**Hand-over note: visit to a polar research institute**

The institute's field robotics group needs a polar ice exploration rover. It is an unmanned vehicle that drives planned lines over the ice sheet, logs radar echoes against position to map crevasses, and sends pictures back. They refit the instruments every season themselves, with hand tools. They want two a year. It is a mid-priced research vehicle.

- **Ground:** packed snow and bare ice, ridges to 150 mm, slopes to 15°.
- **Running:** 32 kW of drive power, 15 km/h in transit. Two 5-hour runs a day at 8 km/h, half an hour apart. The station can spare petrol, and 3 kW of mains.
- **Weather:** -30 to +30 °C, drifting snow, wind to 25 m/s. Electronics, camera and drives to IP65.
- **Transport:** at most 600 kg. Ready for work, it must pass a container door 2.34 m wide and 2.28 m high and stand on 4 m of floor.
- **Turning:** inside a 9 m circle, over everything.
- **Hubs:** must take the station's spare wheels or track units, with four studs on 156 mm and a 125 mm centre.
- **Radar:** the customer's 100 MHz set, 4 kg with battery, on a 0.92 m dipole. The dipole hangs at most 0.5 m above the snow and 0.3 m clear of the running gear.
- **Second antenna:** non-conducting support for a wire, 0.9 m ahead of the bodywork.
- **Camera:** pans 300°, tilts 50° up and down, works in the dark and in blowing snow.
- **Links:** 2.4 GHz and 900 MHz radio, and a positioning antenna with a 5/8-11 thread.
- **Later instruments:** 24 V supply, 400 N on the rear deck and 400 N over the front.
- **Stopping:** a person on foot and the radio operator can each stop it. The brakes must come on when power fails.

We are a special-vehicle builder with the usual metal, plastics and electrical shops, and suppliers for casting, forging, moulding, machining, forming and printing.

**Design reasoning**

### What the ice asks of the drive

I take the rover at 495 kg, or 4,860 N. On a 15° slope it needs 1,260 N to climb and about 940 N to roll, taking a fifth of the wheel load as rolling drag. That makes 2.2 kN.

At 8 km/h on the level the wheels need 970 N × 2.22 m/s = 2.2 kW. A battery drive of 80% efficiency would use about 13.5 kWh in a 5-hour run. Refilling that in half an hour takes 27 kW, and the station has 3. Petrol refills in minutes, so I choose a 570 cc single of 32 kW and a 17 L tank.

Track units would spread the load better. Four at about 45 kg replace 54 kg of wheels and bring the rover to some 620 kg, over the limit. The ground is packed, so it runs on 25-inch quad tyres. The hubs keep the 156 mm pattern, which the station's track units share.

### Quad running gear in a new frame

At two a year, a gearbox or axle of our own makes no sense. Engine, variator, gearbox, axle gearcases, half-shafts, dampers and calipers are bought quad parts.

In high gear, with the belt at its lowest ratio, the drive gives 47 N m × 3 × 3.3 × 3.7 × 0.9 = 1,550 N m at the axles. That is 4.9 kN at the tyres, so grip gives out before torque.

Engine and gearbox share one folded 6 mm steel cradle on four rubber mounts. Mounted separately, the pulleys would move against each other and the belt would run crooked. Two opposed stays steady the cylinder head. Their rubbers are squeezed 1.5 mm at 350 N/mm, so each holds 525 N. Full torque changes that by an estimated 370 N, so neither should go slack.

The frame is 30 × 2 mm box tube in S355, sawn, jig-drilled and welded, with laser-cut plates. Over its rails it is only 220 mm wide, which leaves room for long suspension arms. Sleeves are welded in where M8 bolts cross a tube, so tightening cannot crush it.

### Wheel travel and the hard landing

The front has a lower arm and strut each side with 210 mm of travel. The rear has double wishbones with 240 mm.

A front strut on its bump stop brings 8 kN, plus 1.6 kN from the spring. It acts 191 mm outside the rail on the 60 × 3 mm strut tower. 9.6 kN × 191 mm over about 12 cm³ is 150 MPa, against 355.

The rail under the tower fares worse. One wheel landing alone levers 9.6 kN × 396/190 = 20 kN onto it, 60 mm from a post, and the strut, 32 mm behind the tower's middle, adds a twist of 300 N m. As a plain beam over its 300 mm span, a single tube would see 1,200 N m / 2 cm³ = 600 MPa. So a second tube is welded beneath it from post to post, for 1,200 N m / 5.3 cm³ = 230 MPa. The rear dampers load their rail about as hard, and twist it. There the welded joints relieve the single tube, but it may bend; its stiffening has to be worked out.

Knuckles and uprights are milled from 6061, since a casting pattern would not pay. The ball stud's taper sits in a pressed-in 42CrMo4 bush that takes the seat pressure. The arms turn on acetal bushes over stainless shafts.

The HDPE skid plate shrinks about 5 mm at each end between +20 and -30 °C. Its end holes are 21 mm over 10 mm spacers, which leaves 5.5 mm.

### Steering, throttle and brake without a driver

Turning the wheels at a standstill on a dry floor takes about 70 N m each. Through the 78 mm pitman and 105 mm steering arms that is some 105 N m at the stem. The servo gives 55 N m through an 18:72 gear pair. After losses that is 200 N m peak, with 100 N m continuous, and snow needs less.

The stem carries the headlight, and a 22 mm handlebar with the throttle and brake units. The price is that their cables and hoses must loop in to the stem.

The throttle drum winds in 31 mm of wire over 80°. The brake cylinder pushes 700 N on a 16 mm bore, which gives 3.5 MPa in separate front and rear circuits. A spring applies it when power fails.

### Where the radar can hang

Under the belly there is 250 mm of height and steel all round. A towed sledge keeps clear of the metal but folds up in reverse. I hang the dipole on a boom to the left, beside the rear wheel. Its copper is 432 mm above the snow and its edge 365 mm outside the tyre.

Radar and hanger weigh about 10 kg, 710 mm beyond the last boom bolt. With the boom's own weight that is 74 N m over 5.3 cm³, or 14 MPa, and 42 MPa at 3 g.

The dipole sits on acetal, and disc springs keep its mounting screws tight as the plastic shrinks. The feed screws clamp only metal. Two 32 mm laminate poles reach forward for the wire antenna.

### A deck that changes every season

A welded deck would be lighter, but every new instrument would mean drilling. T-slot profiles of 40 mm take a bracket along any free slot, with a hex key and swing-in nuts.

The most loaded piece is the cross member over the frame's tail. Suppose it alone props the rear overhang. The left rail then brings 530 N × 0.21 m, the radar 98 N × 0.92 m, and the rest about 20 N m. Some 220 N m over 5.4 cm³ is 40 MPa, or 120 MPa at 3 g, against about 170 for 6063-T6.

### Eyes that stay clear

Camera and infrared illuminator sit in two pods on one tilt axis. A 25 m/s wind on one pod alone gives about 1.3 N m, and each actuator is rated 7.8 N m. Leads run up the hollow pan shaft. A wiper clears the camera's window.

The head is one seamless nylon hood, powder-printed, so no joint crosses a seal seat. The nose panels are printed too, because moulds would never pay. The belt cover is 650 mm long and simple, so it is vacuum-formed with 5° of draft.

### Power, cables and the stop loop

A 12 V system serves the engine. An isolated converter charges a 24 V, 45 Ah bank at 8 A. One case holds computer and drivers, with 19 sealed connectors in its walls. Cables and hoses follow the rails and hang free at handlebar and wheels.

Three stop buttons and a radio relay lie in one loop. Opening it cuts the ignition and all drives.

### Building and opening it

The order is frame, steering stem, cradle with drive line, then the suspension corners, built on the bench and slid in from the side. Nose, deck, batteries, case, masts, camera and radar follow, then wheels and cables. For a belt change, two hatches on ten wing screws lift out past the deck.

### Check against the brief

**Driving**
- Power: met, 32 kW.
- Transit speed: met, 20 km/h for 15, which takes 970 N × 4.17 m/s = 4 kW.
- Slope: force met, 4.9 kN for 2.2; grip missed on packed snow and bare ice: tan 15° = 0.27, while rubber holds about 0.2 and 0.1. Each tyre therefore has 80 screw-in ice studs, 3 mm proud of the blocks that hold them; the need stays missed until a test shows that they hold 0.27 on ice and, with rolling drag, 2.2 / 4.7 = 0.47 on snow. If they don't, chains must be fitted and put to the same test. The blocks along the tread's centre stand up to 2 mm higher than the studs, which bite only as the tyre squashes.
- 5-hour runs: to be tested on fuel, missed by the radar in the cold. I estimate 2.4 L/h, or 7 hours. The radar's own pack lasts 12 V × 7 Ah / 15 W = 5.6 hours warm, less in the cold, and must be changed between runs, which takes two screws from below. Five hours take 89% of its charge, so a larger one, sized at -30 °C, must ride on the front deck and feed the set by cable. On the boom its weight would eat into the tail member's margin. Its size and the plug on the customer's set have to be worked out.
- Ridges: met at ride height, with about 180 mm left below the front ball joints on squashed tyres. Missed at full bump, where the skid plate comes down to about 105 mm, and in full left roll, where the radar dips to about 135 mm. It must take ridges slowly enough to stay off its stops, at a speed to be tested: a wheel creeping over 150 mm lifts the body too, and uses only a quarter of that, 38 mm, of its bump travel. The anti-roll bars that the dipole needs also cure the radar's dip: 420 - 57 = 363 mm.
- Turning: 7.8 m by geometry, to be tested, because the solid rear axle pushes wide.

**Size and fit**
- Mass: met by estimate, 495 kg of 600.
- Container: met, 1.70 m wide of 2.34, 2.14 m high of 2.28 and 3.36 m long of 4.
- Hubs: met for wheels, 156 mm pattern and 125 mm centre. Track units put the rover some 20 kg over the limit; the institute must say if they can travel apart. They also need stays, and the arms have no anchors for them. Anchors to suit the station's units must be welded on; their places have to come from the institute.

**Instruments**
- Dipole: clearance met, 365 mm. Height met standing level, 432 mm; missed in full right roll, at about 680 mm. Anti-roll bars, still to be sized, must hold the roll on a 15° side slope to 3°, tyres included: 432 + 57 = 489 mm at the copper's outer edge. A wheel on a ridge still lifts it past 500 mm for a moment; what that does to the echoes is to be tested. The aluminium hanger above it may disturb the pattern, to be tested.
- Wire support: met, 1.03 m ahead.
- Camera: met, 340° of pan and 60° of tilt each way. Sight in the dark and in blowing snow is to be tested; the illuminator's window has no wiper.
- Links: fitted, 5/8-11 thread included, range to be tested. The rear rod antenna shades part of the positioning antenna's sky; if that costs accuracy, the rod must move.
- 24 V supply: met, 2 A from a fused output, at a sealed connector in the case's rear wall. The 8 A charge brings 192 W. Computer, sensors, radio and camera head take 73 W and the instruments 48 W, which leaves 71 W for the drives; their average is to be tested.
- Deck loads: met by calculation at the rear for a spread load, with a margin of only 1.4 at 3 g. The tail member has yet to be worked out for a load at the left rear corner. The front is to be tested.
- Refitting with hand tools: met on the deck.

**Weather and safety**
- IP65: the bought drives outside the camera head are rated for it. Case, fuse box and camera head are to be tested.
- Cold starting at -30 °C, the case's heat at +30 °C, drifting snow and wind: to be tested.
- Stopping: both ways are provided, and a spring in the bought brake cylinder acts when power fails. Its force and the stopping distance are to be tested. Two buttons are at the rear, out of reach from the front, so a third sits above the front right tyre, 190 mm in from its outer face. On the left the radar, 0.9 m behind, could strike whoever reached for it: from 8 km/h on bare ice the rover slides 2.22² / (2 × 0.1 × 9.81) = 2.5 m, and 8.8 m from 15 km/h. Reaching over the right tyre is dangerous too: the button must move out level with its face.

**Cost:** not costed.

Four more points stay open. The upper rails may bend at the rear dampers in a hard landing until they are stiffened there, and then need a load test, both there and under the strut tower. The radar maps a crevasse beside the rear wheel and gives no warning ahead; the institute must say how it clears its lines, or a sensor must look ahead. The 12 V loads reach 37 A of the alternator's 40, so its output at low engine speed has to be worked out. At full lock and bump the front tyre clears the lamp pod by an estimated 15 mm, less 3 mm for its ice studs, and packed snow could fill that, so the pod's arch must be cut back.

The model below still lacks the rear rails' stiffening, the anti-roll bars, the larger radar battery, the anchors for track units, the front stop's new place, the wider lamp-pod arches and swing-in nuts for new brackets. All of them must be in before its release.

design.py (build123d, millimetres) builds the pieces and their assembly, and ends with product, the parts list, where each made piece names the folder of its shop programs. Its other words: bodies: what moves as one, the first standing still; joins: how the copies of a body hold; joints: a tree, each at 0 in the pose drawn; stops: copies that meet at the end of a range; loops: pins that close a linkage; couples: gears, screws, belts and cables; rolls: how it runs on the floor; springs: their two ends; cables: drawn only; order: each copy with the way it comes from, and how far; show: about six seconds of the product at work; along: threaded on before the wire is fixed; carries: the load of its use; yearly: how many are made in a year; spec: the ratings, loads, sizes and flows of such a product; drives: what moves each axis; tools: tool points with their payload. Part 1 of 8:

FILE: design.py
"""Polar ice exploration rover: a petrol quad chassis under a T-slot deck, with drive-by-wire actuators, a pan-and-tilt camera and an ice radar.

x points to the vehicle's left, y to its rear, z up; the origin lies on the snow midway between the axles.
"""

import functools
import math
from contextlib import contextmanager

from build123d import *


# ---------------------------------------------------------------- sizes: wheels and hubs
AXLE_Y, AXLE_Z = 640, 317.5
TYRE_R, LUG_DEPTH, LUG_PITCHES = 317.5, 14, 20
BEAD_R, RIM_LIP_R, RIM_WELL_R, RIM_WALL = 152.5, 167.5, 140, 2.5  # 12 inch rim
FRONT_WHEEL_X, FRONT_TYRE_W, FRONT_RIM_W = 515, 203, 152  # tyre 25x8-12
REAR_WHEEL_X, REAR_TYRE_W, REAR_RIM_W = 480, 254, 202  # tyre 25x10-12
WHEEL_FACE_X, WHEEL_PILOT_D, STUD_CIRCLE = 540, 125, 156  # wheel pattern 4/156
HUB_FLANGE_T, STUD_HOLE, STUD_HEAD_D, STUD_HEAD_T, STUD_SEAT_D, STUD_L = 12, 12, 18, 3, 19, 27
RIM_CENTRE_T, NUT_CONE, NUT_CONE_D, NUT_CONE_LIFT = 4, 60, 12.5, 1  # the wheel nuts' seats
CV_OUTER_X, CV_INNER_X, CV_INNER_Z = 422, 135, 352.5  # centres of the half-shaft's joints
CV_BELL_R, CV_CAGE_R, CV_STAR_R = 37, 30, 21
HUB_BEARING_ID, HUB_BEARING_OD, HUB_BEARING_W = 35, 64, 37  # DAC 35x64x37
BEARING_FROM = 37  # this and the next sizes run outward from the outer joint's centre
BEARING_TO = BEARING_FROM + HUB_BEARING_W
DISC_D, DISC_T, DISC_FROM, DISC_SCREW_CIRCLE = 190, 4, 86, 84
HUB_FACE = WHEEL_FACE_X - CV_OUTER_X
SPLINE_ROOT_D, SPLINE_TIP_D, SPLINE_W = 21, 25, 5  # ISO 14, 6 x 21 x 25
RETAINER_T, HUB_SEAT_D = 6, HUB_BEARING_OD - 0.03  # the seat is P7
RETAINER_SCREWS = [(x, y) for x in (-31, 31) for y in (-36, 36)]
CALIPER_SCREWS = [(106, -48), (106, 48)]
CARRIER_W, CARRIER_H = 84, 96  # the bearing block of knuckle and upright

# ---------------------------------------------------------------- sizes: chassis
TUBE, TUBE_WALL, TUBE_R = 30, 2, 3
SLEEVE_D, SLEEVE_BORE, SLEEVE_HOLE = 16, 9, 16.2  # welded in and dressed flush wherever an M8 bolt passes a tube
RAIL_X, LOWER_RAIL_Z, UPPER_RAIL_Z, RAIL_END_Y = 95, 275, 790, 835
FLOOR_Z, CHASSIS_TOP = LOWER_RAIL_Z + TUBE / 2, UPPER_RAIL_Z + TUBE / 2
RAIL_GAP = 2 * RAIL_X - TUBE
NOSE_POST_Y, CHASSIS_POST_Y = -820, (-700, -400, 460, 820)
SIDE_POST_Y = (-55, 90)
FLOOR_PLATE_T, FLOOR_BOLTS = 6, [(x, y) for x in (-55, 55) for y in (-55, 55)]
FLOOR_PLATE_L, ANVIL_WAY = 170, 40
TOWER, TOWER_WALL, TOWER_R, TOWER_HALF, TOWER_BOLT_X = 60, 3, 5, 335, 180
STRUT_PAD_T, STRUT_BOLT_Y = 12, 55
BULKHEAD_T, BULKHEAD_GAP = 5, 320
OUTRIGGER_END_X, FOOTBOARD_T = 400, 5
SKID_T, SKID_SCREW_Y = 5, (-740, -250, 250, 740)
TANK_BOLT_Y, SILENCER_BOLT_Y = (-240, 10), (150, 370)
RADIATOR_BOLT_Z = (490, 730)

# ---------------------------------------------------------------- sizes: suspension
PIVOT_X, PIVOT_Z, WISHBONE_RISE = 135, 277.5, 150
PIVOT_D, PIVOT_END_PLAY, BUSH_OD, BUSH_FLANGE_T = 16, 0.4, 20, 2.6
PIVOT_BLOCK, PIVOT_BLOCK_L, INNER_BLOCK_Y, OUTER_BLOCK_Y = 30, 40, 137, 48
ARM_TUBE, ARM_WALL, ARM_R = 25, 3, 4
ARM_NOSE_W, ARM_NOSE_BACK, ARM_NOSE_ROOT, ARM_NOSE_FLARE = 84, 82, 15, 15
ARM_EYE_D, ARM_EYE_T, ARM_EYE_BORE = 54, 14, 36
UPRIGHT_EAR_W = 50
KINGPIN_LEAN, CASTER, BALL_DROP = 15, 4, 100  # the caster gives 22 of trail
BALL_STUD_RISE, BALL_TAPER_D, BALL_TAPER_L, BALL_TAPER = 21, 15, 16, 1 / 8
BALL_LUG_T, TAPER_BUSH_D, TAPER_BUSH_FLANGE_T, BALL_WASHER_D, BALL_WASHER_T = 16, 24, 3, 30, 3
STRUT_FOOT, STRUT_SOCKET_TOP, STRUT_TOP = 55, 120, 468  # along the kingpin from the outer joint's centre
STRUT_FOOT_D, SOCKET_HALF, SLIT_W, SLIT_END, SLIT_FOOT = 36, 32, 3, 10, 40
PINCH_BOLT_OUT, PINCH_BOLT_UP, PINCH_HOLE = 21, (72, 100), 8.5
ARM_PIN_UP, ARM_PIN_D, ARM_PIN_L, ARM_PIN_HOLE_L = (64, 104), 10, 28, 18
DAMPER_D, DAMPER_ROD_D, DAMPER_EYE_W, DAMPER_EYE_PLAY, PISTON_T = 42, 16, 24, 0.6, 12
DAMPER_EYE_BORE, DAMPER_BOLT_L, DAMPER_BOLT_SHANK = 16, 60, 34
FRONT_BUMP, FRONT_DROOP, REAR_BUMP, REAR_DROOP = 105, 105, 125, 115
FRONT_SPRING = dict(wire=7.5, outer=76, active_coils=13, free_length=352, fitted_length=245)
REAR_SPRING = dict(wire=9.5, outer=80, active_coils=12, free_length=322, fitted_length=240)
SEAT_BELOW_TOP, SEAT_PILOT_L, COLLAR_T, SPRING_PILOT_R, SPRING_SEAT_R = 39, 6, 14, 29, 40.5
BUMP_STOP_D, BUMP_STOP_L, BUMP_STOP_SQUEEZE = 45, 60, 40
BUMP_STOP_BELOW_TOP = SEAT_BELOW_TOP + SEAT_PILOT_L + BUMP_STOP_L
REAR_DAMPER_ON_ARM, REAR_DAMPER_LIFT, REAR_DAMPER_AHEAD, UPPER_BRACE_ON_ARM = 170, 38, 50, 225
REAR_DAMPER_TOP_X, REAR_DAMPER_TOP_Z, TAB_T = 150, 750, 4

# ---------------------------------------------------------------- sizes: drive line
PROP_Z, PROP_FLATS, PROP_STUB, PROP_SLIP = 335, 24, 36, 6
PROP_PIN_D, PROP_PIN_L, PROP_PIN_IN, PROP_END_GAP = 6, 50, 22, 0.5
JOINT_D, JOINT_HUB, JOINT_HALF, JOINT_SPAN, JOINT_PIN_D = 50, 32, 54, 55, 14  # universal joints DIN 808, 108 and 163 long
GEARCASE_R, GEARCASE_NOSE, FINAL_DRIVE = 60, 95, 3.7
CRADLE_Z, CRADLE_T, CRADLE_W, CRADLE_H, CRADLE_BEND_R, CRADLE_Y = 298, 6, 184, 48, 10, (-325, 415)
CRADLE_TOP = CRADLE_Z + CRADLE_T
MOUNT_X, MOUNT_Y, MOUNT_H = 48, (-290, 385), 25
STAY_Y, STAY_SCREW_Z, STAY_T, STAY_SQUEEZE = -358, (655, 690), 10, 1.5
STAY_MOUNT_H = MOUNT_H - STAY_SQUEEZE
STAY_X = RAIL_GAP / 2 - STAY_MOUNT_H - STAY_T
CRANK_Y, CRANK_Z, CYLINDER_LEAN, ENGINE_PLATE_Y = -170, 450, 20, -180
ENGINE_BOSS_D, ENGINE_BOSS_BORE, ENGINE_BOSS_H = 30, 16, 52
ENGINE_DRAIN, DRAIN_HOLE_D, WIDE_DRAIN_D = (42, ENGINE_PLATE_Y), 40, 60  # beside the front propeller shaft
GEARBOX_Y, GEARBOX_HALF, GEARBOX_RATIO = 230, 130, 3.3
INPUT_Y, INPUT_Z, LAYSHAFT_Y, LAYSHAFT_Z = 150, 490, 200, 410
INPUT_GEAR_R, LAYSHAFT_GEAR_R, OUTPUT_GEAR_R = 43.5, 50, 24.5
BELT_X, BELT_W, BELT_T, DRIVE_BELT_R, DRIVEN_BELT_R = 170, 28, 12, 36, 108
BELT_PLATE_X, BELT_PLATE_T, BELT_COVER_H, BELT_COVER_WALL = 114, 3, 128, 2.7
BELT_PLATE_R, BELT_FLOOR_R, BELT_COVER_R, BELT_COVER_RIM = (110, 144), (84, 118), (125, 159), 20  # about the crank and the gearbox's input
HATCH_T, HATCH_SPLIT, HATCH_GAP, HATCH_LAP = 2, 200, 1, 12
PULLEY_WELL_D, PULLEY_WELL, PULLEY_DRAW, PULLEY_WASHER_D, PULLEY_WASHER_T = 40, 15, 3, 36, 8
INLET_AT, INLET_D, OUTLET_AT, OUTLET_D, OUTLET_WALL, OUTLET_L = (166, 490), 70, (15, 540), 65, 1.5, 180
SHIFT_Y, SHIFT_Z, SHIFT_LEVER, SHIFT_LEVER_T, SELECTOR_STROKE, SELECTOR_PAD_T, SELECTOR_EYE = 150, 420, 90, 10, 35, 15, 20
SELECTOR_X = -RAIL_X - TUBE / 2 - SELECTOR_PAD_T - SELECTOR_EYE / 2
EXHAUST_D, EXHAUST_WALL, EXHAUST_FLANGE_T, EXHAUST_GASKET_T, EXHAUST_BEND_R = 35, 1.5, 6, 1, 70
EXHAUST_PORT, SILENCER_X, SILENCER_Y, HEAT_SHIELD_T = 235, -200, (80, 420), 2

# ---------------------------------------------------------------- sizes: steering and handlebar
STEM_FOOT, STEM_LEAN, STEM_D, STEM_BORE, STEM_LOCK = (0, -606, 491), 25, 25, 15, 40  # sizes along the stem start at the tie rods' plane
PITMAN_T, PITMAN_BALL, ROD_END_HALF = 8, (25, 78), 14
STEERING_ARM, STEERING_ARM_TOP, STEERING_ARM_T, STEERING_ARM_W, STEERING_ARM_R = 105, 131, 14, 60, 18
STEM_PLATE_T, LOWER_STEM_PLATE, UPPER_STEM_PLATE = 6, 30, 545
STEM_HUB_D, STEM_HUB_L, STEM_HOUSING_CIRCLE = 38, 30, 70
GEAR_MODULE, GEAR_W, PINION_TEETH, WHEEL_TEETH, GEAR_BACKLASH, GEAR_FROM = 2, 20, 18, 72, 0.15, 504
CROSS_PIN_D, CROSS_PIN_L, STOP_PIN_D, STOP_PIN_L, STOP_CIRCLE, STEERING_STOP_D, OVERRUN = 8, 40, 12, 32, 110, 16, 3  # the stops stand 3 degrees past the lock
GEAR_CENTRES = GEAR_MODULE * (PINION_TEETH + WHEEL_TEETH) / 2
SERVO_SQUARE, SERVO_PILOT, SERVO_CIRCLE, SERVO_SHAFT, SERVO_L = 62, 50, 70, 14, 190  # 60 mm servo flange
STEM_TOP, RISER_T, RISER_CLAMP_X = 739, 10, 38
BAR_D, BAR_WALL, BAR_HALF, BAR_MIDDLE, BAR_BEND, BAR_BEND_R, BAR_SLANT, BAR_SWEEP = 22, 2, 385, 65, 40, 55, 64, 50
BAR_CLAMP_H, BAR_CLAMP_W, BAR_CLAMP_SCREW, BAR_SADDLE_H, BAR_SADDLE_FLOOR = 16, 30, 18, 26, 6
GRIP_L = 115
BRAKE_X, BRAKE_LEAN, BRAKE_STROKE, BRAKE_BOX, BRAKE_BOX_WALL = 230, 20, 30, (110, 70, 70), 6
THROTTLE_X, THROTTLE_LEAN, THROTTLE_DRUM_R = -215, 47, 22
UNIT_SCREWS = [(x, y) for x in (-26, 26) for y in (-26, 26)]

# ---------------------------------------------------------------- sizes: nose
NOSE_WALL, NOSE_SPLIT_Z, NOSE_SPLIT_X, NOSE_GAP, SHIELD_T = 3.5, 630, 160, 0.4, 3
CARRIER_T = 6
CARRIER_Y = -RAIL_END_Y - CARRIER_T
BUMPER_SCREW_Z = (372, 592)
BUMPER_SCREWS = [(x, z) for x in (-RAIL_X, RAIL_X) for z in BUMPER_SCREW_Z]
GRILLE_SCREWS = [(x, z) for x in (-136, 136) for z in (660, 800)]
POD_SCREWS = [(196, 700), (246, 740), (196, 812)]
LAMP_AT, LAMP_TOE = (362, -860, 790), 35

# ---------------------------------------------------------------- sizes: deck, masts, boom
PROFILE, SMALL_PROFILE, CORE_D = 40, 30, 6.8  # T-slot profiles with 8 mm slots
DECK_X, FRONT_DECK_Z, REAR_DECK_Z = 320, 885, 825
DECK_FRONT_Y, DECK_STEP_Y, DECK_REAR_Y = -900, 110, 1180
FRONT_MEMBER_Y = (-880, -AXLE_Y)
CASE_MEMBER_Y, BOOM_Y = (242, 618), CHASSIS_POST_Y[-1]  # the boom lies over the radar's centre of mass
BATTERY_MEMBER_Y = (BOOM_Y, DECK_REAR_Y - PROFILE / 2)
TOP_BAR_Y, TOP_BAR_Z = (-880, 90), FRONT_DECK_Z + PROFILE
TOP_RAIL_X, TOP_RAIL_Z = 150, FRONT_DECK_Z + 2 * PROFILE
GANTRY_X, GANTRY_Z = 105, 1095
BRACES = {"long": ((-590, FRONT_DECK_Z), (SIDE_POST_Y[0], 392)), "short": ((-440, FRONT_DECK_Z), (SIDE_POST_Y[0], 485)), "rear": ((450, REAR_DECK_Z), (SIDE_POST_Y[1], 560))}
BRACE_END = 16
SIGN_Y, SIGN_Z, SIGN_T = (-275, 190), (385, 795), 2
FRONT_MAST_Y, FRONT_MAST_TOP, FRONT_ROD_TOP, FRONT_ROD_D = -690, 1710, 2140, 22
REAR_MAST_Y, REAR_MAST_TOP, REAR_ROD_TOP, REAR_ROD_D, GNSS_D = 570, 1250, 2040, 32, 165
POLE_D, POLE_WALL, POLE_X, POLE_TIP_Y, POLE_END_Y = 32, 3, 392, -2030, 110
POLE_SLEEVE_L, POLE_CAP_L, POLE_TIP_DEPTH, POLE_CLAMP_SCREW = 135, 85, 60, 24
BOOM_FROM_X, HANGER_X, HANGER_Y, HANGER_TOP = 130, 1030, (670, 1010), 838
BOOM_Z, BOOM_BOLT_X = REAR_DECK_Z - PROFILE, (160, 250, DECK_X)
ANTENNA_L, ANTENNA_W, ANTENNA_Y, ANTENNA_Z = 920, 115, 840, 420  # 100 MHz dipole
ANTENNA_T, DIPOLE_T, ANTENNA_COVER_T, HANGER_FOOT_T = 12, 0.5, 3.5, 19
CASE_W, CASE_L, CASE_H, CASE_Y, SHEET_T, LID_H = 500, 400, 195, 430, 2, 45
BATTERY_BOX_W, BATTERY_BOX_H = 596, 225

# ---------------------------------------------------------------- sizes: pan-and-tilt camera
CAMERA_Y, CAMERA_PLATE_T, CAMERA_TILT = -780, 10, 8
CAMERA_FOOT_D, CAMERA_BASE_D, CAMERA_BASE_H, CAMERA_FOOT_CIRCLE = 170, 128, 70, 150
TILT_Z, HEAD_TOP, HEAD_W, HEAD_L = 180, 252, 124, 140  # heights above the camera's foot
POD_X, POD_D, POD_WALL = 120, 106, 3.5
CAMERA_POD, LIGHT_POD = (-105, 125), (-72, 135)
ACTUATOR_D, ACTUATOR_L, ACTUATOR_OUT_D, ACTUATOR_CIRCLE, ACTUATOR_OUT_CIRCLE = 80, 52, 50, 68, 38

STEEL, HARD_STEEL, STAINLESS = "structural steel S355", "steel C45", "stainless steel 304"
ALLOY, EXTRUSION, SHEET_ALLOY = "aluminium 6061-T6", "aluminium 6063-T6", "aluminium 5052-H32"
BLACK_PAINT, WHITE_PAINT, NOSE_BLACK, WHITE_PLASTIC = "black paint", "white paint", "#2b2c31 plastic", "#eef0f2 plastic"
ANODISED, CASE_PAINT = "aluminium", "#8d9a94 paint"


def sin(degrees):
    return math.sin(math.radians(degrees))


def cos(degrees):
    return math.cos(math.radians(degrees))


def tan(degrees):
    return math.tan(math.radians(degrees))


def slope(rise, run):
    return math.degrees(math.atan2(rise, run))


def circle_of(count, diameter, first=0):
    return [(diameter / 2 * cos(first + k * 360 / count), diameter / 2 * sin(first + k * 360 / count)) for k in range(count)]


# ---------------------------------------------------------------- sizes that follow from those above
BALL_JOINT_X, BALL_LEAD, BALL_JOINT_Z = CV_OUTER_X + BALL_DROP * tan(KINGPIN_LEAN), BALL_DROP * sin(CASTER), AXLE_Z - BALL_DROP * cos(CASTER)
FRONT_ARM_L = math.hypot(BALL_JOINT_X - PIVOT_X, BALL_JOINT_Z - PIVOT_Z)
FRONT_ARM_SLOPE = slope(BALL_JOINT_Z - PIVOT_Z, BALL_JOINT_X - PIVOT_X)
REAR_ARM_L = math.hypot(CV_OUTER_X - CV_INNER_X, AXLE_Z - CV_INNER_Z)  # also the half-shaft's length
REAR_ARM_SLOPE = slope(AXLE_Z - CV_INNER_Z, CV_OUTER_X - CV_INNER_X)
STRUT_RISE = STRUT_TOP * cos(KINGPIN_LEAN)
STRUT_TOP_X, STRUT_TOP_Y, STRUT_TOP_Z = CV_OUTER_X - STRUT_TOP * sin(KINGPIN_LEAN), STRUT_RISE * sin(CASTER) - AXLE_Y, AXLE_Z + STRUT_RISE * cos(CASTER)
PINCH_BOLTS = [(way * PINCH_BOLT_OUT, up) for way in (-1, 1) for up in PINCH_BOLT_UP]


def swing(length, rest, lift):
    """Degrees that an arm turns from its slope at rest while its end rises by lift."""
    return round(math.degrees(math.asin(sin(rest) + lift / length)) - rest, 1)


def on_arm(along, above, angle):
    """x and z of a point of a left lower arm that stands at this angle."""
    return PIVOT_X + along * cos(angle) - above * sin(angle), PIVOT_Z + along * sin(angle) + above * cos(angle)


def strut_length(turn):
    x, z = on_arm(FRONT_ARM_L, 0, FRONT_ARM_SLOPE + turn)
    return math.dist((x, -AXLE_Y - BALL_LEAD, z), (STRUT_TOP_X, STRUT_TOP_Y, STRUT_TOP_Z))


def damper_length(turn):
    return math.dist(on_arm(REAR_DAMPER_ON_ARM, REAR_DAMPER_LIFT, REAR_ARM_SLOPE + turn), (REAR_DAMPER_TOP_X, REAR_DAMPER_TOP_Z))


FRONT_SWING = [swing(FRONT_ARM_L, FRONT_ARM_SLOPE, lift) for lift in (-FRONT_DROOP, FRONT_BUMP)]
REAR_SWING = [swing(REAR_ARM_L, REAR_ARM_SLOPE, lift) for lift in (-REAR_DROOP, REAR_BUMP)]
STRUT_STROKE = sorted(strut_length(turn) - strut_length(0) for turn in FRONT_SWING)
DAMPER_STROKE = sorted(damper_length(turn) - damper_length(0) for turn in REAR_SWING)
STRUT_L, DAMPER_L = STRUT_TOP - STRUT_FOOT, damper_length(0)
FRONT_LEG = (FRONT_ARM_L - ARM_NOSE_BACK - PIVOT_BLOCK / 2, INNER_BLOCK_Y - 18)  # run and spread of an arm's leg
REAR_LEG = (REAR_ARM_L - PIVOT_BLOCK, INNER_BLOCK_Y - OUTER_BLOCK_Y)


def at(origin, z=(0, 0, 1), x=None):
    """A place: the piece's origin, and where its z and x axes point."""
    return Plane(origin=origin, z_dir=z, x_dir=x or ((1, 0, 0) if abs(Vector(z).normalized().X) < 0.999 else (0, 1, 0))).location


def point(place, x=0, y=0, z=0):
    return (place * Pos(x, y, z)).position


def heading(place, x=0, y=0, z=0):
    return (point(place, x, y, z) - place.position).normalized()


FLIP = Rot(180, 0, 0)
STEM = at(STEM_FOOT, (0, sin(STEM_LEAN), cos(STEM_LEAN)))  # z up the stem, y to the rear


def knuckle_place(side):
    """At the outer joint's centre, leaning back by the caster."""
    return Pos(side * CV_OUTER_X, -AXLE_Y, AXLE_Z) * Rot(-CASTER, 0, 0)


def kingpin(side):
    """z up the kingpin from the outer joint's centre, y to the rear."""
    return knuckle_place(side) * Rot(0, -side * KINGPIN_LEAN, 0)


def tie_rod_balls(side):
    return point(STEM, side * PITMAN_BALL[0], PITMAN_BALL[1]), point(kingpin(side), 0, STEERING_ARM, STEERING_ARM_TOP + ROD_END_HALF)


TIE_ROD_L = (tie_rod_balls(1)[1] - tie_rod_balls(1)[0]).length
STEM_POST_FOOT = (CHASSIS_TOP - STEM_FOOT[2]) / cos(STEM_LEAN)
ANVIL_Y = STEM_FOOT[1] - (STEM_FOOT[2] - FLOOR_Z) * tan(STEM_LEAN) + AXLE_Y  # where the stem's axis meets the front floor plate


# ================================================================ features, used inside BuildPart
LEAD_IN, CORNER_GAP = 0.5, 0.2
EDGE_BREAK = 0.3  # on the cut edges of plates and sections that a hand meets; it isn't drawn
ADD, CUT, KEEP = Mode.ADD, Mode.SUBTRACT, Mode.INTERSECT
SIDE_VIEW = Plane.YZ  # sketch in y and z, extruded along x
FRONT_VIEW = Plane.XZ  # sketch in x and z, extruded toward -y


def span(size):
    return tuple(sorted(size)) if isinstance(size, (tuple, list)) else (-size / 2, size / 2)


def block(x, y, z, r=0, mode=ADD, plane=Plane.XY):
    """A box with its upright edges rounded; each size is (from, to), or a width about 0."""
    (x0, x1), (y0, y1) = span(x), span(y)
    pad([(x0, y0, r), (x1, y0, r), (x1, y1, r), (x0, y1, r)], z, mode, plane)


def outline(corners):
    """A sketch through corners (x, y) or (x, y, radius)."""
    with BuildSketch() as sketch:
        with BuildLine():
            Polyline([c[:2] for c in corners], close=True)
        make_face()
        for corner in corners:
            if len(corner) > 2 and corner[2]:
                fillet(sketch.vertices().sort_by_distance((*corner[:2], 0))[0], corner[2])
    return sketch.sketch


def raise_sketch(sketch, z, mode=ADD, plane=Plane.XY):
    z0, z1 = span(z)
    extrude(plane.offset(z0) * sketch, z1 - z0, dir=plane.z_dir, mode=mode)


def pad(corners, z, mode=ADD, plane=Plane.XY):
    raise_sketch(outline(corners), z, mode, plane)


def rounds(d, z, centres=((0, 0),), mode=ADD, plane=Plane.XY):
    with BuildSketch() as sketch:
        with Locations(*centres):
            Circle(d / 2)
    raise_sketch(sketch.sketch, z, mode, plane)


def holes(d, z, centres=((0, 0),), plane=Plane.XY):
    rounds(d, z, centres, CUT, plane)


def turn(corners, mode=ADD, plane=Plane.XY):
    """Revolves corners (radius, z) or (radius, z, corner radius) about the plane's normal."""
    revolve(plane * (Plane.XZ * outline(corners)), Axis(plane.origin, plane.z_dir), mode=mode)


def lead_in_bore(d, z, plane=Plane.XY):
    (z0, z1), r = span(z), d / 2
    turn([(0, z0), (r + LEAD_IN, z0), (r, z0 + LEAD_IN), (r, z1 - LEAD_IN), (r + LEAD_IN, z1), (0, z1)], CUT, plane)


def lead_in_seat(d, z, plane=Plane.XY):
    """A bore down to a shoulder, its mouth chamfered by 1."""
    (z0, z1), r = span(z), d / 2
    turn([(0, z0), (r, z0), (r, z1 - 1), (r + 1, z1), (0, z1)], CUT, plane)


def lead_in_shaft(d, z):
    (z0, z1), r = span(z), d / 2
    turn([(0, z0), (r - 1, z0), (r, z0 + 1), (r, z1 - 1), (r - 1, z1), (0, z1)])


def ball(r, z=0, mode=ADD):
    with Locations((0, 0, z)):
        Sphere(r, mode=mode)


def countersinks(d, top, centres):
    """90 degree seats for ISO 10642 heads, in the face at z = top."""
    with Locations(*[(x, y, top) for x, y in centres]):
        Cone(0.12 * d, 1.12 * d, d, align=(Align.CENTER, Align.CENTER, Align.MAX), mode=CUT)


def hexagon(across, z, mode=ADD, plane=Plane.XY):
    pad(circle_of(6, across / cos(30)), z, mode, plane)


def mirrored(half):
    """A whole outline from its half at x >= 0."""
    return [*half, *[(-c[0], *c[1:]) for c in reversed(half) if c[0]]]


def lofted(sections, mode=ADD, ruled=False):
    """Lofts through (plane, corners)."""
    loft([plane * outline(corners) for plane, corners in sections], ruled=ruled, mode=mode)


def box_tube(width, wall, length, start=0, end=0, height=None, r=TUBE_R):
    """Box tube along z; start and end are mitres in degrees, which tilt about y."""
    block(width, height or width, (-width, length + width), r)
    block(width - 2 * wall, (height or width) - 2 * wall, (-width, length + width), max(r - wall, 0), CUT)
    split(bisect_by=Plane((0, 0, 0), z_dir=(-sin(start), 0, cos(start))), keep=Keep.TOP)
    split(bisect_by=Plane((0, 0, length), z_dir=(-sin(end), 0, cos(end))), keep=Keep.BOTTOM)


def flange(a, b, t, height, r=None, wider=0, corner=0, plane=Plane.XY):
    """Folds a flange up by 90 degrees from the sheet's edge a to b (the sheet lies to its left, from z = 0 to t). Returns the plane of its outer face: x along the edge from its middle, y up."""
    r, a, b = r or t, plane.from_local_coords(a), plane.from_local_coords(b)
    along, length = (b - a).normalized(), (b - a).length
    out = along.cross(plane.z_dir)
    with BuildSketch() as bend:
        with Locations((0, r + t)):
            Circle(r + t)
            Circle(r, mode=CUT)
        Rectangle(r + t, r + t, align=Align.MIN, mode=KEEP)
    raise_sketch(bend.sketch, (0, length), plane=Plane(b, x_dir=out, z_dir=-along))
    face = Plane((a + b) / 2 + out * (r + t), x_dir=along, z_dir=out)
    half = length / 2 + wider
    root = [(length / 2, r + t), (length / 2, r + 2 * t), (half, r + 2 * t)] if wider else [(half, r + t)]
    pad(mirrored([*root, (half, height, corner)]), (-t, 0), plane=face)
    return face


def pan(width, length, height, t):
    """A folded box, open at the top, its corners closed to a welding gap. Returns the outer faces: front, left, rear, right."""
    x, y = width / 2 - 2 * t, length / 2 - 2 * t
    block(2 * x, 2 * y, (0, t))
    corners = [(-x, -y), (x, -y), (x, y), (-x, y)]
    heights = 2 * height if isinstance(height, tuple) else 4 * (height,)
    return [flange(a, b, t, h, wider=t - CORNER_GAP) for a, b, h in zip(corners, corners[1:] + corners[:1], heights)]


def slot_section(size):
    """Outline and voids of a T-slot profile."""
    half = size / 2
    slot = [(4.1, 20), (4.1, 15.7), (10, 15.7), (10, 13), (4.7, 7.7)] if size == PROFILE else [(4.1, 15), (4.1, 12.5), (8.2, 12.5), (8.2, 10.3), (3.9, 6)]
    side = [(half, half - 1.5), (half - 1.5, half), *mirrored(slot)]
    void = [(12, 12), (18, 12), (18, 18), (12, 18)]

    def quarter(corners, k):
        return [(x * cos(90 * k) - y * sin(90 * k), x * sin(90 * k) + y * cos(90 * k)) for x, y in corners]

    return [c for k in range(4) for c in quarter(side, k)], [quarter(void, k) for k in range(4) if size == PROFILE]


SLOT_DEPTH = {PROFILE: 12.3, SMALL_PROFILE: 9}
END_TAP_DEPTH = 30


def slot_profile(size, length, screws=(), tapped=(), screw=8, sunk=True):
    """T-slot profile along z. screws: places of cross holes, sunk from +x to the slot's floor; tapped: ends (0, 1) whose core takes M8."""
    rim, voids = slot_section(size)
    pad(rim, (0, length))
    for void in voids:
        pad(void, (0, length), CUT)
    holes(CORE_D, (0, length))
    if screws:
        holes({6: 6.6, 8: 9}[screw], size, [(0, z) for z in screws], SIDE_VIEW)
    if screws and sunk:
        holes({6: 11, 8: 14}[screw], (size / 2 - SLOT_DEPTH[size], size), [(0, z) for z in screws], SIDE_VIEW)
    for end in tapped:
        holes(8, (length - END_TAP_DEPTH, length) if end else (0, END_TAP_DEPTH))


def spline_corners(play=0.0):
    """The six-key spline of hubs and gearcases, as an outline."""
    w, root, tip = SPLINE_W / 2 + play, SPLINE_ROOT_D / 2 + play, SPLINE_TIP_D / 2 + play
    foot, top = math.sqrt(root**2 - w**2), math.sqrt(tip**2 - w**2)
    key = [(foot, -w), (top, -w), (top, w), (foot, w), (root * cos(30), root * sin(30))]
    return [(x * cos(60 * k) - y * sin(60 * k), x * sin(60 * k) + y * cos(60 * k)) for k in range(6) for x, y in key]


def gear_sketch(teeth):
    """Involute spur teeth, 20 degrees, the first on +x."""
    pitch = GEAR_MODULE * teeth / 2
    base, tip, root = pitch * cos(20), pitch + GEAR_MODULE, pitch - 1.25 * GEAR_MODULE

    def half_tooth(r):
        pressure = math.acos(min(base / r, 1))
        return math.degrees((math.pi * GEAR_MODULE / 2 - GEAR_BACKLASH) / (2 * pitch) + tan(20) - math.radians(20) - math.tan(pressure) + pressure)

    def polar(r, angle):
        return r * cos(angle), r * sin(angle)

    start = max(base, root)
    radii = (start, (start + tip) / 2, tip)
    with BuildSketch() as sketch:
        with BuildLine():
            for middle in (k * 360 / teeth for k in range(teeth)):
                for way in (-1, 1):
                    ThreePointArc(*[polar(r, middle + way * half_tooth(r)) for r in radii])
                    if start > root:
                        Line(polar(root, middle + way * half_tooth(start)), polar(start, middle + way * half_tooth(start)))
                ThreePointArc(polar(tip, middle - half_tooth(tip)), polar(tip, middle), polar(tip, middle + half_tooth(tip)))
                Line(polar(root, middle + half_tooth(start)), polar(root, middle + 360 / teeth - half_tooth(start)))
        make_face()
    return sketch.sketch


# ================================================================ the parts list
PIECES, SHAPES = {}, {}


def listed(function, name, entry):
    name = name or function.__name__[5:].replace("_", " ").capitalize()
    PIECES[name], SHAPES[name] = entry, functools.cache(function)
    return SHAPES[name]


def made(material, finish, name=None, **more):
    return lambda function: listed(function, name, {"folder": function.__name__[5:], "material": material, "finish": finish, **more})


def bought(what, finish, material, grams, name=None, **more):
    return lambda function: listed(function, name, {"bought": what, "finish": finish, "material": material, "grams": grams, **more})


def catalogue(size):
    return lambda function: listed(function, None, {"bought": size})


PITCH = {3: 0.5, 4: 0.7, 5: 0.8, 6: 1, 8: 1.25, 10: 1.5, 12: 1.75, 16: 2}


def threads(d, z, centres=((0, 0),), plane=Plane.XY, male=False, pitch=None):
    """Threads of a bought unit, from z[0] to z[1]."""
    return [{"male": male, "d": d, "pitch": pitch or PITCH[d], "from": tuple(plane.from_local_coords((x, y, z[0]))), "to": tuple(plane.from_local_coords((x, y, z[1])))} for x, y in centres]


# ---------------------------------------------------------------- standard parts
ACROSS_FLATS = {4: 7, 5: 8, 6: 10, 8: 13, 10: 16, 12: 18, 16: 24}
NUT_H = {4: 3.2, 5: 4.7, 6: 5.2, 8: 6.8, 10: 8.4, 12: 10.8, 16: 14.8}
STANDARDS = {"Cap screw": "ISO4762", "Button screw": "ISO7380", "Countersunk screw": "ISO10642", "Hex bolt": "ISO4017", "Tapping screw": "TAPPING", "Stud": "ROD",
             "Set screw": "ISO4026", "Lock nut": "ISO7040", "Thin nut": "ISO4035", "Washer": "ISO7089", "Sealing washer": "NYLON"}
WASHERS = {4: (4.3, 9, 0.8), 5: (5.3, 10, 1), 6: (6.4, 12, 1.6), 8: (8.4, 16, 1.6), 10: (10.5, 20, 2), 12: (13, 24, 2.5), 16: (17, 30, 3)}  # bore, outside, thickness


def make_screw(kind, d, length):
    with BuildPart() as part:
        if kind == "Tapping screw":
            turn([(0, -length), (0.1 * d, -length), (d / 2, 0.8 * d - length), (d / 2, 0), (0.95 * d, 0), (0.95 * d, 0.48 * d), (0.63 * d, 0.83 * d), (0, 0.83 * d)])
        else:
            rounds(d, (-length, 0))
        if kind == "Cap screw":
            rounds({3: 5.5, 4: 7, 5: 8.5, 6: 10, 8: 13, 10: 16}[d], (0, d))
            hexagon(0.8 * d, (0.45 * d, d), CUT)
        elif kind == "Button screw":
            r = {3: 5.7, 4: 7.6, 5: 9.5, 6: 10.5, 8: 14}[d] / 2
            turn([(0, 0), (r, 0), (r, 0.08 * d), (0.8 * r, 0.35 * d), (0.42 * r, 0.55 * d), (0, 0.55 * d)])
            hexagon(0.6 * d, (0.2 * d, d), CUT)
        elif kind == "Countersunk screw":
            turn([(0, 0), (1.12 * d, 0), (d / 2, -0.62 * d), (0, -0.62 * d)])
            hexagon(0.6 * d, (-0.4 * d, 0), CUT)
        elif kind == "Hex bolt":
            hexagon(ACROSS_FLATS[d], (0, {6: 4, 8: 5.3, 10: 6.4, 12: 7.5}[d]))
    return part.part


def make_nut(kind, d):
    washer = kind.lower().endswith("washer") and WASHERS[d]
    with BuildPart() as part:
        if washer:
            rounds(washer[1], (0, washer[2]))
        else:
            hexagon(ACROSS_FLATS[d], (0, d / 2 if kind == "Thin nut" else NUT_H[d]))
        if kind == "Lock nut":
            rounds(0.9 * ACROSS_FLATS[d], (NUT_H[d], NUT_H[d] + 0.3 * d))
        holes(washer[0] if washer else d, (0, 2 * d))
    return part.part


def standard(kind, d, length=None, locked=False, lock="thread lock"):
    """Lists a catalogue fastener, and gives its name."""
    size = f"{'' if kind == 'Tapping screw' else 'M'}{d}" + (f"x{length}" if length else "")
    name = f"{kind} {size}" + f" with {lock}" * locked
    if name not in PIECES:
        listed(functools.partial(make_screw, kind, d, length) if length else functools.partial(make_nut, kind, d), name, {"bought": f"{STANDARDS[kind]} {size}"})
    return name


# ================================================================ chassis: welded steel
def along_rail(places):
    return [(0, y + RAIL_END_Y) for y in places]


@made(STEEL, BLACK_PAINT)
def make_lower_rail():
    with BuildPart() as part:
        box_tube(TUBE, TUBE_WALL, 2 * RAIL_END_Y)
        holes(7, (-TUBE, 0), along_rail(SKID_SCREW_Y), FRONT_VIEW)  # for rivet nuts
    return part.part


RAIL_BOLT_Y, RAIL_SIDE_BOLT_Y, TAIL_BOLT_X = (*TANK_BOLT_Y, *CASE_MEMBER_Y), (STAY_Y, *SILENCER_BOLT_Y), (-50, 50)


@made(STEEL, BLACK_PAINT)
def make_upper_rail():
    with BuildPart() as part:
        box_tube(TUBE, TUBE_WALL, 2 * RAIL_END_Y)
        holes(SLEEVE_HOLE, TUBE, along_rail(RAIL_BOLT_Y), FRONT_VIEW)
        holes(SLEEVE_HOLE, TUBE, along_rail(RAIL_SIDE_BOLT_Y), SIDE_VIEW)
    return part.part


@made(STEEL, BLACK_PAINT)
def make_chassis_post():
    with BuildPart() as part:
        box_tube(TUBE, TUBE_WALL, UPPER_RAIL_Z - LOWER_RAIL_Z - TUBE)
        holes(4, (0, TUBE), [(0, 60)], FRONT_VIEW)  # vent and drain
    return part.part


@made(STEEL, BLACK_PAINT)
def make_nose_post():
    with BuildPart() as part:
        box_tube(TUBE, TUBE_WALL, UPPER_RAIL_Z - LOWER_RAIL_Z - TUBE)
        holes(SLEEVE_HOLE, TUBE, [(0, z - FLOOR_Z) for z in RADIATOR_BOLT_Z], FRONT_VIEW)
        holes(9, TUBE, [(0, z - FLOOR_Z) for z in BUMPER_SCREW_Z], FRONT_VIEW)  # clear the screws' tips
    return part.part


@made(STEEL, BLACK_PAINT)
def make_cross_tube():
    with BuildPart() as part:
        box_tube(TUBE, TUBE_WALL, RAIL_GAP)
        holes(4, (0, TUBE), [(0, RAIL_GAP / 2)], FRONT_VIEW)  # vent and drain
    return part.part


@made(STEEL, BLACK_PAINT)
def make_tail_tube():
    with BuildPart() as part:
        box_tube(TUBE, TUBE_WALL, RAIL_GAP)
        holes(SLEEVE_HOLE, TUBE, [(0, RAIL_GAP / 2 + x) for x in TAIL_BOLT_X], SIDE_VIEW)
    return part.part


RAIL_STIFFENER_L = CHASSIS_POST_Y[1] - CHASSIS_POST_Y[0] - TUBE


@made(STEEL, BLACK_PAINT)
def make_rail_stiffener():
    """Under each upper rail, between the posts beside the strut tower, for a hard landing on one wheel."""
    with BuildPart() as part:
        box_tube(TUBE, TUBE_WALL, RAIL_STIFFENER_L)
        holes(4, (-TUBE, 0), [(0, RAIL_STIFFENER_L / 2)], FRONT_VIEW)  # vent and drain
    return part.part


OUTRIGGER_FROM_X = RAIL_X + TUBE / 2
FOOTBOARD_BOLT_X = 180


@made(STEEL, BLACK_PAINT)
def make_outrigger():
    with BuildPart() as part:
        box_tube(TUBE, TUBE_WALL, OUTRIGGER_END_X - OUTRIGGER_FROM_X)
        holes(SLEEVE_HOLE, TUBE, [(0, x - OUTRIGGER_FROM_X) for x in (FOOTBOARD_BOLT_X, DECK_X)], SIDE_VIEW)
    return part.part


@made(STEEL, BLACK_PAINT)
def make_strut_tower():
    with BuildPart() as part:
        box_tube(TOWER, TOWER_WALL, 2 * TOWER_HALF, r=TOWER_R)
        holes(SLEEVE_HOLE, TOWER, [(0, TOWER_HALF + x) for x in (-TOWER_BOLT_X, TOWER_BOLT_X)], SIDE_VIEW)
    return part.part


@made(STEEL, BLACK_PAINT)
def make_rail_sleeve():
    with BuildPart() as part:
        rounds(SLEEVE_D, TUBE)
        holes(SLEEVE_BORE, TUBE)
    return part.part


@made(STEEL, BLACK_PAINT)
def make_tower_sleeve():
    with BuildPart() as part:
        rounds(SLEEVE_D, TOWER)
        holes(SLEEVE_BORE, TOWER)
    return part.part


@made(STEEL, BLACK_PAINT)
def make_strut_pad():
    with BuildPart() as part:
        block(64, 2 * STRUT_BOLT_Y + 32, (0, STRUT_PAD_T), 12)
        holes(10, (0, STRUT_PAD_T), [(0, -STRUT_BOLT_Y), (0, STRUT_BOLT_Y)])
    return part.part


@made(STEEL, BLACK_PAINT)
def make_floor_plate():
    with BuildPart() as part:
        block(RAIL_GAP, FLOOR_PLATE_L, (0, FLOOR_PLATE_T), 3)
        holes(11, (0, FLOOR_PLATE_T), FLOOR_BOLTS)
        holes(WIDE_DRAIN_D, (0, FLOOR_PLATE_T))
        block(ANVIL_WAY, (-FLOOR_PLATE_L, ANVIL_Y + ANVIL_WAY / 2), (0, FLOOR_PLATE_T), 15, CUT)  # lets an anvil up to the lower stem bearing
    return part.part


@made(STEEL, BLACK_PAINT)
def make_mount_plate():
    with BuildPart() as part:
        block(RAIL_GAP, 70, (0, FLOOR_PLATE_T), 3)
        holes(11, (0, FLOOR_PLATE_T), [(-MOUNT_X, 0), (MOUNT_X, 0)])
    return part.part


def bulkhead(ears, pivots):
    """A plate that straddles both lower rails and carries the arms' pivot shafts; y is the height above the snow."""
    low, inner, outer = LOWER_RAIL_Z - TUBE / 2, RAIL_X - TUBE / 2 - 0.2, RAIL_X + TUBE / 2 + 0.2
    pad(mirrored([(inner, low), (inner, FLOOR_Z), (outer, FLOOR_Z), (outer, low), (PIVOT_X + 22, low, 12), *ears]), (0, BULKHEAD_T))
    holes(11, (0, BULKHEAD_T), [(side * PIVOT_X, z) for side in (-1, 1) for z in pivots])
    holes(24, (0, BULKHEAD_T), [(-50, 282), (50, 282)])
    holes(JOINT_D + 24, (0, BULKHEAD_T), [(0, PROP_Z)])


@made(STEEL, BLACK_PAINT)
def make_front_bulkhead():
    with BuildPart() as part:
        bulkhead([(PIVOT_X + 22, 305, 12)], [PIVOT_Z])
    return part.part


TOOLING_D, TOOLING_HOLES = 5.5, [(-110, 350), (110, 350)]  # screws through them hold the plate while its edges are broken


@made(STEEL, BLACK_PAINT)
def make_rear_bulkhead():
    top = PIVOT_Z + WISHBONE_RISE + 22
    with BuildPart() as part:
        bulkhead([(PIVOT_X + 22, top, 15), (84, top, 5), (84, 305, 5)], [PIVOT_Z, PIVOT_Z + WISHBONE_RISE])
        holes(TOOLING_D, (0, BULKHEAD_T), TOOLING_HOLES)
    return part.part


@made(STEEL, BLACK_PAINT)
def make_damper_hanger():
    x, z = RAIL_X + TUBE / 2 - REAR_DAMPER_TOP_X, UPPER_RAIL_Z - REAR_DAMPER_TOP_Z
    with BuildPart() as part:
        pad([(x, z + 12), (x, z - TUBE / 2), (x - 26, z - TUBE / 2), (x - 26, z - 26, 5), (-10, -17, 14), (18, -17, 14), (18, z + 12, 20)], (0, TAB_T))  # its toe bears on the rail's underside
        holes(10.5, (0, TAB_T))
    return part.part


@made(STEEL, BLACK_PAINT)
def make_selector_pad():
    with BuildPart() as part:
        block(22, 50, (0, SELECTOR_PAD_T), 4)
        holes(8, (0, SELECTOR_PAD_T))
    return part.part


STEM_HOUSING_SCREWS, HOUSING_PINS, HOUSING_PIN_D = circle_of(4, STEM_HOUSING_CIRCLE, 45), circle_of(2, STEM_HOUSING_CIRCLE, 90), 5
SERVO_SCREWS = [(x, y - GEAR_CENTRES) for x, y in circle_of(4, SERVO_CIRCLE, 45)]
GUARD_SCREWS = {-1: [(-62, -118), (62, -118), (-76, -45), (76, -45)], 1: [(-67, 52), (67, 52), (0, 88)]}  # front half, rear half


@made(STEEL, BLACK_PAINT)
def make_lower_stem_plate():
    with BuildPart() as part:
        pad(mirrored([(RAIL_GAP / 2, -138, 3), (RAIL_GAP / 2, -90, 10), (44, 44, 25)]), (0, STEM_PLATE_T))
        holes(42, (0, STEM_PLATE_T))
        holes(50, (0, STEM_PLATE_T), [(0, -88)])
        holes(6, (0, STEM_PLATE_T), STEM_HOUSING_SCREWS)
        holes(HOUSING_PIN_D, (0, STEM_PLATE_T), HOUSING_PINS)
    return part.part


@made(STEEL, BLACK_PAINT)
def make_upper_stem_plate():
    with BuildPart() as part:
        pad(mirrored([(72, -132, 15), (RAIL_X + 22, -25, 10), (RAIL_X + 22, 25, 10), (80, 64, 10), (46, 69, 20), (12, 98, 12)]), (0, STEM_PLATE_T))
        holes(42, (0, STEM_PLATE_T))
        holes(6, (0, STEM_PLATE_T), STEM_HOUSING_SCREWS)
        holes(HOUSING_PIN_D, (0, STEM_PLATE_T), HOUSING_PINS)
        holes(SERVO_PILOT + 0.3, (0, STEM_PLATE_T), [(0, -GEAR_CENTRES)])
        holes(5.5, (0, STEM_PLATE_T), SERVO_SCREWS)
        holes(4, (0, STEM_PLATE_T), GUARD_SCREWS[-1] + GUARD_SCREWS[1])
        holes(7, (0, STEM_PLATE_T), [(-RAIL_X, 0), (RAIL_X, 0)])  # vents of the posts
    return part.part


@made(STEEL, BLACK_PAINT)
def make_stem_post():
    with BuildPart() as part:
        box_tube(TUBE, TUBE_WALL, UPPER_STEM_PLATE - STEM_POST_FOOT, start=STEM_LEAN)
    return part.part


@made("HDPE", "black plastic")
def make_skid_plate():
    with BuildPart() as part:
        block(2 * RAIL_X + TUBE + 14, 2 * 785, (0, SKID_T), 20)
        for d, places in ((14, SKID_SCREW_Y[1:-1]), (21, SKID_SCREW_Y[::3])):  # it shrinks by 5 at each end in the cold, and slides on its washers
            holes(d, (0, SKID_T), [(x, y) for x in (-RAIL_X, RAIL_X) for y in places])
        holes(DRAIN_HOLE_D, (0, SKID_T), [(0, y) for y in (-AXLE_Y, GEARBOX_Y, AXLE_Y)])  # oil drains
        holes(WIDE_DRAIN_D, (0, SKID_T), [ENGINE_DRAIN])
    return part.part


WIDE_WASHER_T, SKID_SPACER_L, RIVET_NUT_FLANGE = 1.5, 4, 1


@bought("mudguard washer 5.3x30x1.5", "zinc steel", "steel", 8)
def make_wide_washer():
    with BuildPart() as part:
        rounds(30, (0, WIDE_WASHER_T))
        holes(5.3, (0, WIDE_WASHER_T))
    return part.part


@bought("spacer 5.3x10x4", "zinc steel", "steel", 2)
def make_skid_spacer():
    with BuildPart() as part:
        rounds(10, (0, SKID_SPACER_L))
        holes(5.3, (0, SKID_SPACER_L))
    return part.part


FOOTBOARD_Y = sum(SIDE_POST_Y) / 2


@made(SHEET_ALLOY, ANODISED)
def make_footboard():
    bolts = [(x, y - FOOTBOARD_Y) for x in (FOOTBOARD_BOLT_X, DECK_X) for y in SIDE_POST_Y]
    with BuildPart() as part:
        block((OUTRIGGER_FROM_X + 8, OUTRIGGER_END_X), 380, (0, FOOTBOARD_T), 25)
        holes(9, (0, FOOTBOARD_T), bolts)
        holes(36, (0, FOOTBOARD_T), [(x, y) for x in (170, 230, 290, 350) for y in (-140, 0, 140)])  # snow drains
    return part.part


# ================================================================ suspension
@made(STEEL, BLACK_PAINT)
def make_pivot_block():
    with BuildPart() as part:
        block(PIVOT_BLOCK, PIVOT_BLOCK, PIVOT_BLOCK_L)
        holes(BUSH_OD, PIVOT_BLOCK_L)
    return part.part


@made("acetal (POM)", "black plastic")
def make_pivot_bush():
    r, bore, end = BUSH_OD / 2 + 0.04, PIVOT_D / 2 + 0.08, PIVOT_BLOCK_L / 2
    with BuildPart() as part:
        turn([(bore, 1 - end), (r - 0.5, 1 - end), (r, 2 - end), (r, end), (14, end), (14, end + BUSH_FLANGE_T - 1), (13, end + BUSH_FLANGE_T), (bore + 0.5, end + BUSH_FLANGE_T), (bore, end + BUSH_FLANGE_T - 0.5)])
    return part.part


@made("stainless steel 420", "stainless steel")
def make_pivot_shaft():
    """The bulkheads are welded on a gauge bar; its two bolts close the end play."""
    length = BULKHEAD_GAP - PIVOT_END_PLAY
    with BuildPart() as part:
        lead_in_shaft(PIVOT_D, length)
        for end in (-1, 1):
            holes(10, (end * length / 2, end * (length / 2 - 28)))
    return part.part

UPRIGHT_PIN_L = 2 * OUTER_BLOCK_Y + PIVOT_BLOCK_L + 1


@made("stainless steel 420", "stainless steel")
def make_upright_pin():
    with BuildPart() as part:
        lead_in_shaft(PIVOT_D, UPRIGHT_PIN_L)
        for end in (-1, 1):
            holes(10, (end * UPRIGHT_PIN_L / 2, end * (UPRIGHT_PIN_L / 2 - 28)))
    return part.part


def arm_leg(run, spread):
    box_tube(ARM_TUBE, ARM_WALL, math.hypot(run, spread), -slope(spread, run), -slope(spread, run), r=ARM_R)
    holes(4, ARM_TUBE, [(0, 70)], FRONT_VIEW)  # vent and drain


@made(STEEL, BLACK_PAINT)
def make_front_arm_leg():
    with BuildPart() as part:
        arm_leg(*FRONT_LEG)
    return part.part


@made(STEEL, BLACK_PAINT)
def make_rear_arm_leg():
    with BuildPart() as part:
        arm_leg(*REAR_LEG)
    return part.part


ARM_EYE = (-PIVOT_BLOCK / 2, ARM_EYE_T - PIVOT_BLOCK / 2)


@made(STEEL, BLACK_PAINT)
def make_arm_nose():
    """Origin at the ball. Its eye carries the ball joint's body, and its root closes the ends of both legs."""
    r, half = ARM_EYE_D / 2, ARM_NOSE_W / 2
    x, y = r * sin(ARM_NOSE_FLARE), r * cos(ARM_NOSE_FLARE)
    side = [(x, y), (x - (half - y) / tan(ARM_NOSE_FLARE), half), (-ARM_NOSE_BACK, half)]
    with BuildPart() as part:
        pad([*side, *[(u, -v) for u, v in reversed(side)]], ARM_EYE)
        rounds(ARM_EYE_D, ARM_EYE)
        block((-ARM_NOSE_BACK, ARM_NOSE_ROOT - ARM_NOSE_BACK), ARM_NOSE_W, PIVOT_BLOCK)
        lead_in_bore(ARM_EYE_BORE, ARM_EYE)
    return part.part


REAR_LEG_ANGLE = slope(REAR_LEG[1], REAR_LEG[0])


def brace_half(along):
    """Half the clear width between a rear arm's legs."""
    return INNER_BLOCK_Y - (along - PIVOT_BLOCK / 2) * tan(REAR_LEG_ANGLE) - ARM_TUBE / 2 / cos(REAR_LEG_ANGLE)


def arm_brace(along):
    box_tube(ARM_TUBE, ARM_WALL, 2 * brace_half(along), REAR_LEG_ANGLE, -REAR_LEG_ANGLE, r=ARM_R)
    holes(4, ARM_TUBE, [(0, brace_half(along))], FRONT_VIEW)  # vent and drain


@made(STEEL, BLACK_PAINT)
def make_lower_arm_brace():
    with BuildPart() as part:
        arm_brace(REAR_DAMPER_ON_ARM)
    return part.part


@made(STEEL, BLACK_PAINT)
def make_upper_arm_brace():
    with BuildPart() as part:
        arm_brace(UPPER_BRACE_ON_ARM)
    return part.part


@made(STEEL, BLACK_PAINT)
def make_damper_lug():
    foot = ARM_TUBE / 2 - REAR_DAMPER_LIFT
    with BuildPart() as part:
        pad(mirrored([(ARM_TUBE / 2, foot), (17, 0, 10), (12, 16, 10)]), (0, TAB_T))
        holes(10.5, (0, TAB_T))
    return part.part


def bearing_seat():
    """In a carrier whose x runs outward along the axle: the hub bearing's seat and the retainer's screws."""
    holes(HUB_BEARING_OD - 8, (BEARING_FROM - 4, BEARING_TO), plane=SIDE_VIEW)
    lead_in_seat(HUB_SEAT_D, (BEARING_FROM, BEARING_TO), SIDE_VIEW)
    holes(6, (BEARING_TO - 18, BEARING_TO), RETAINER_SCREWS, SIDE_VIEW)
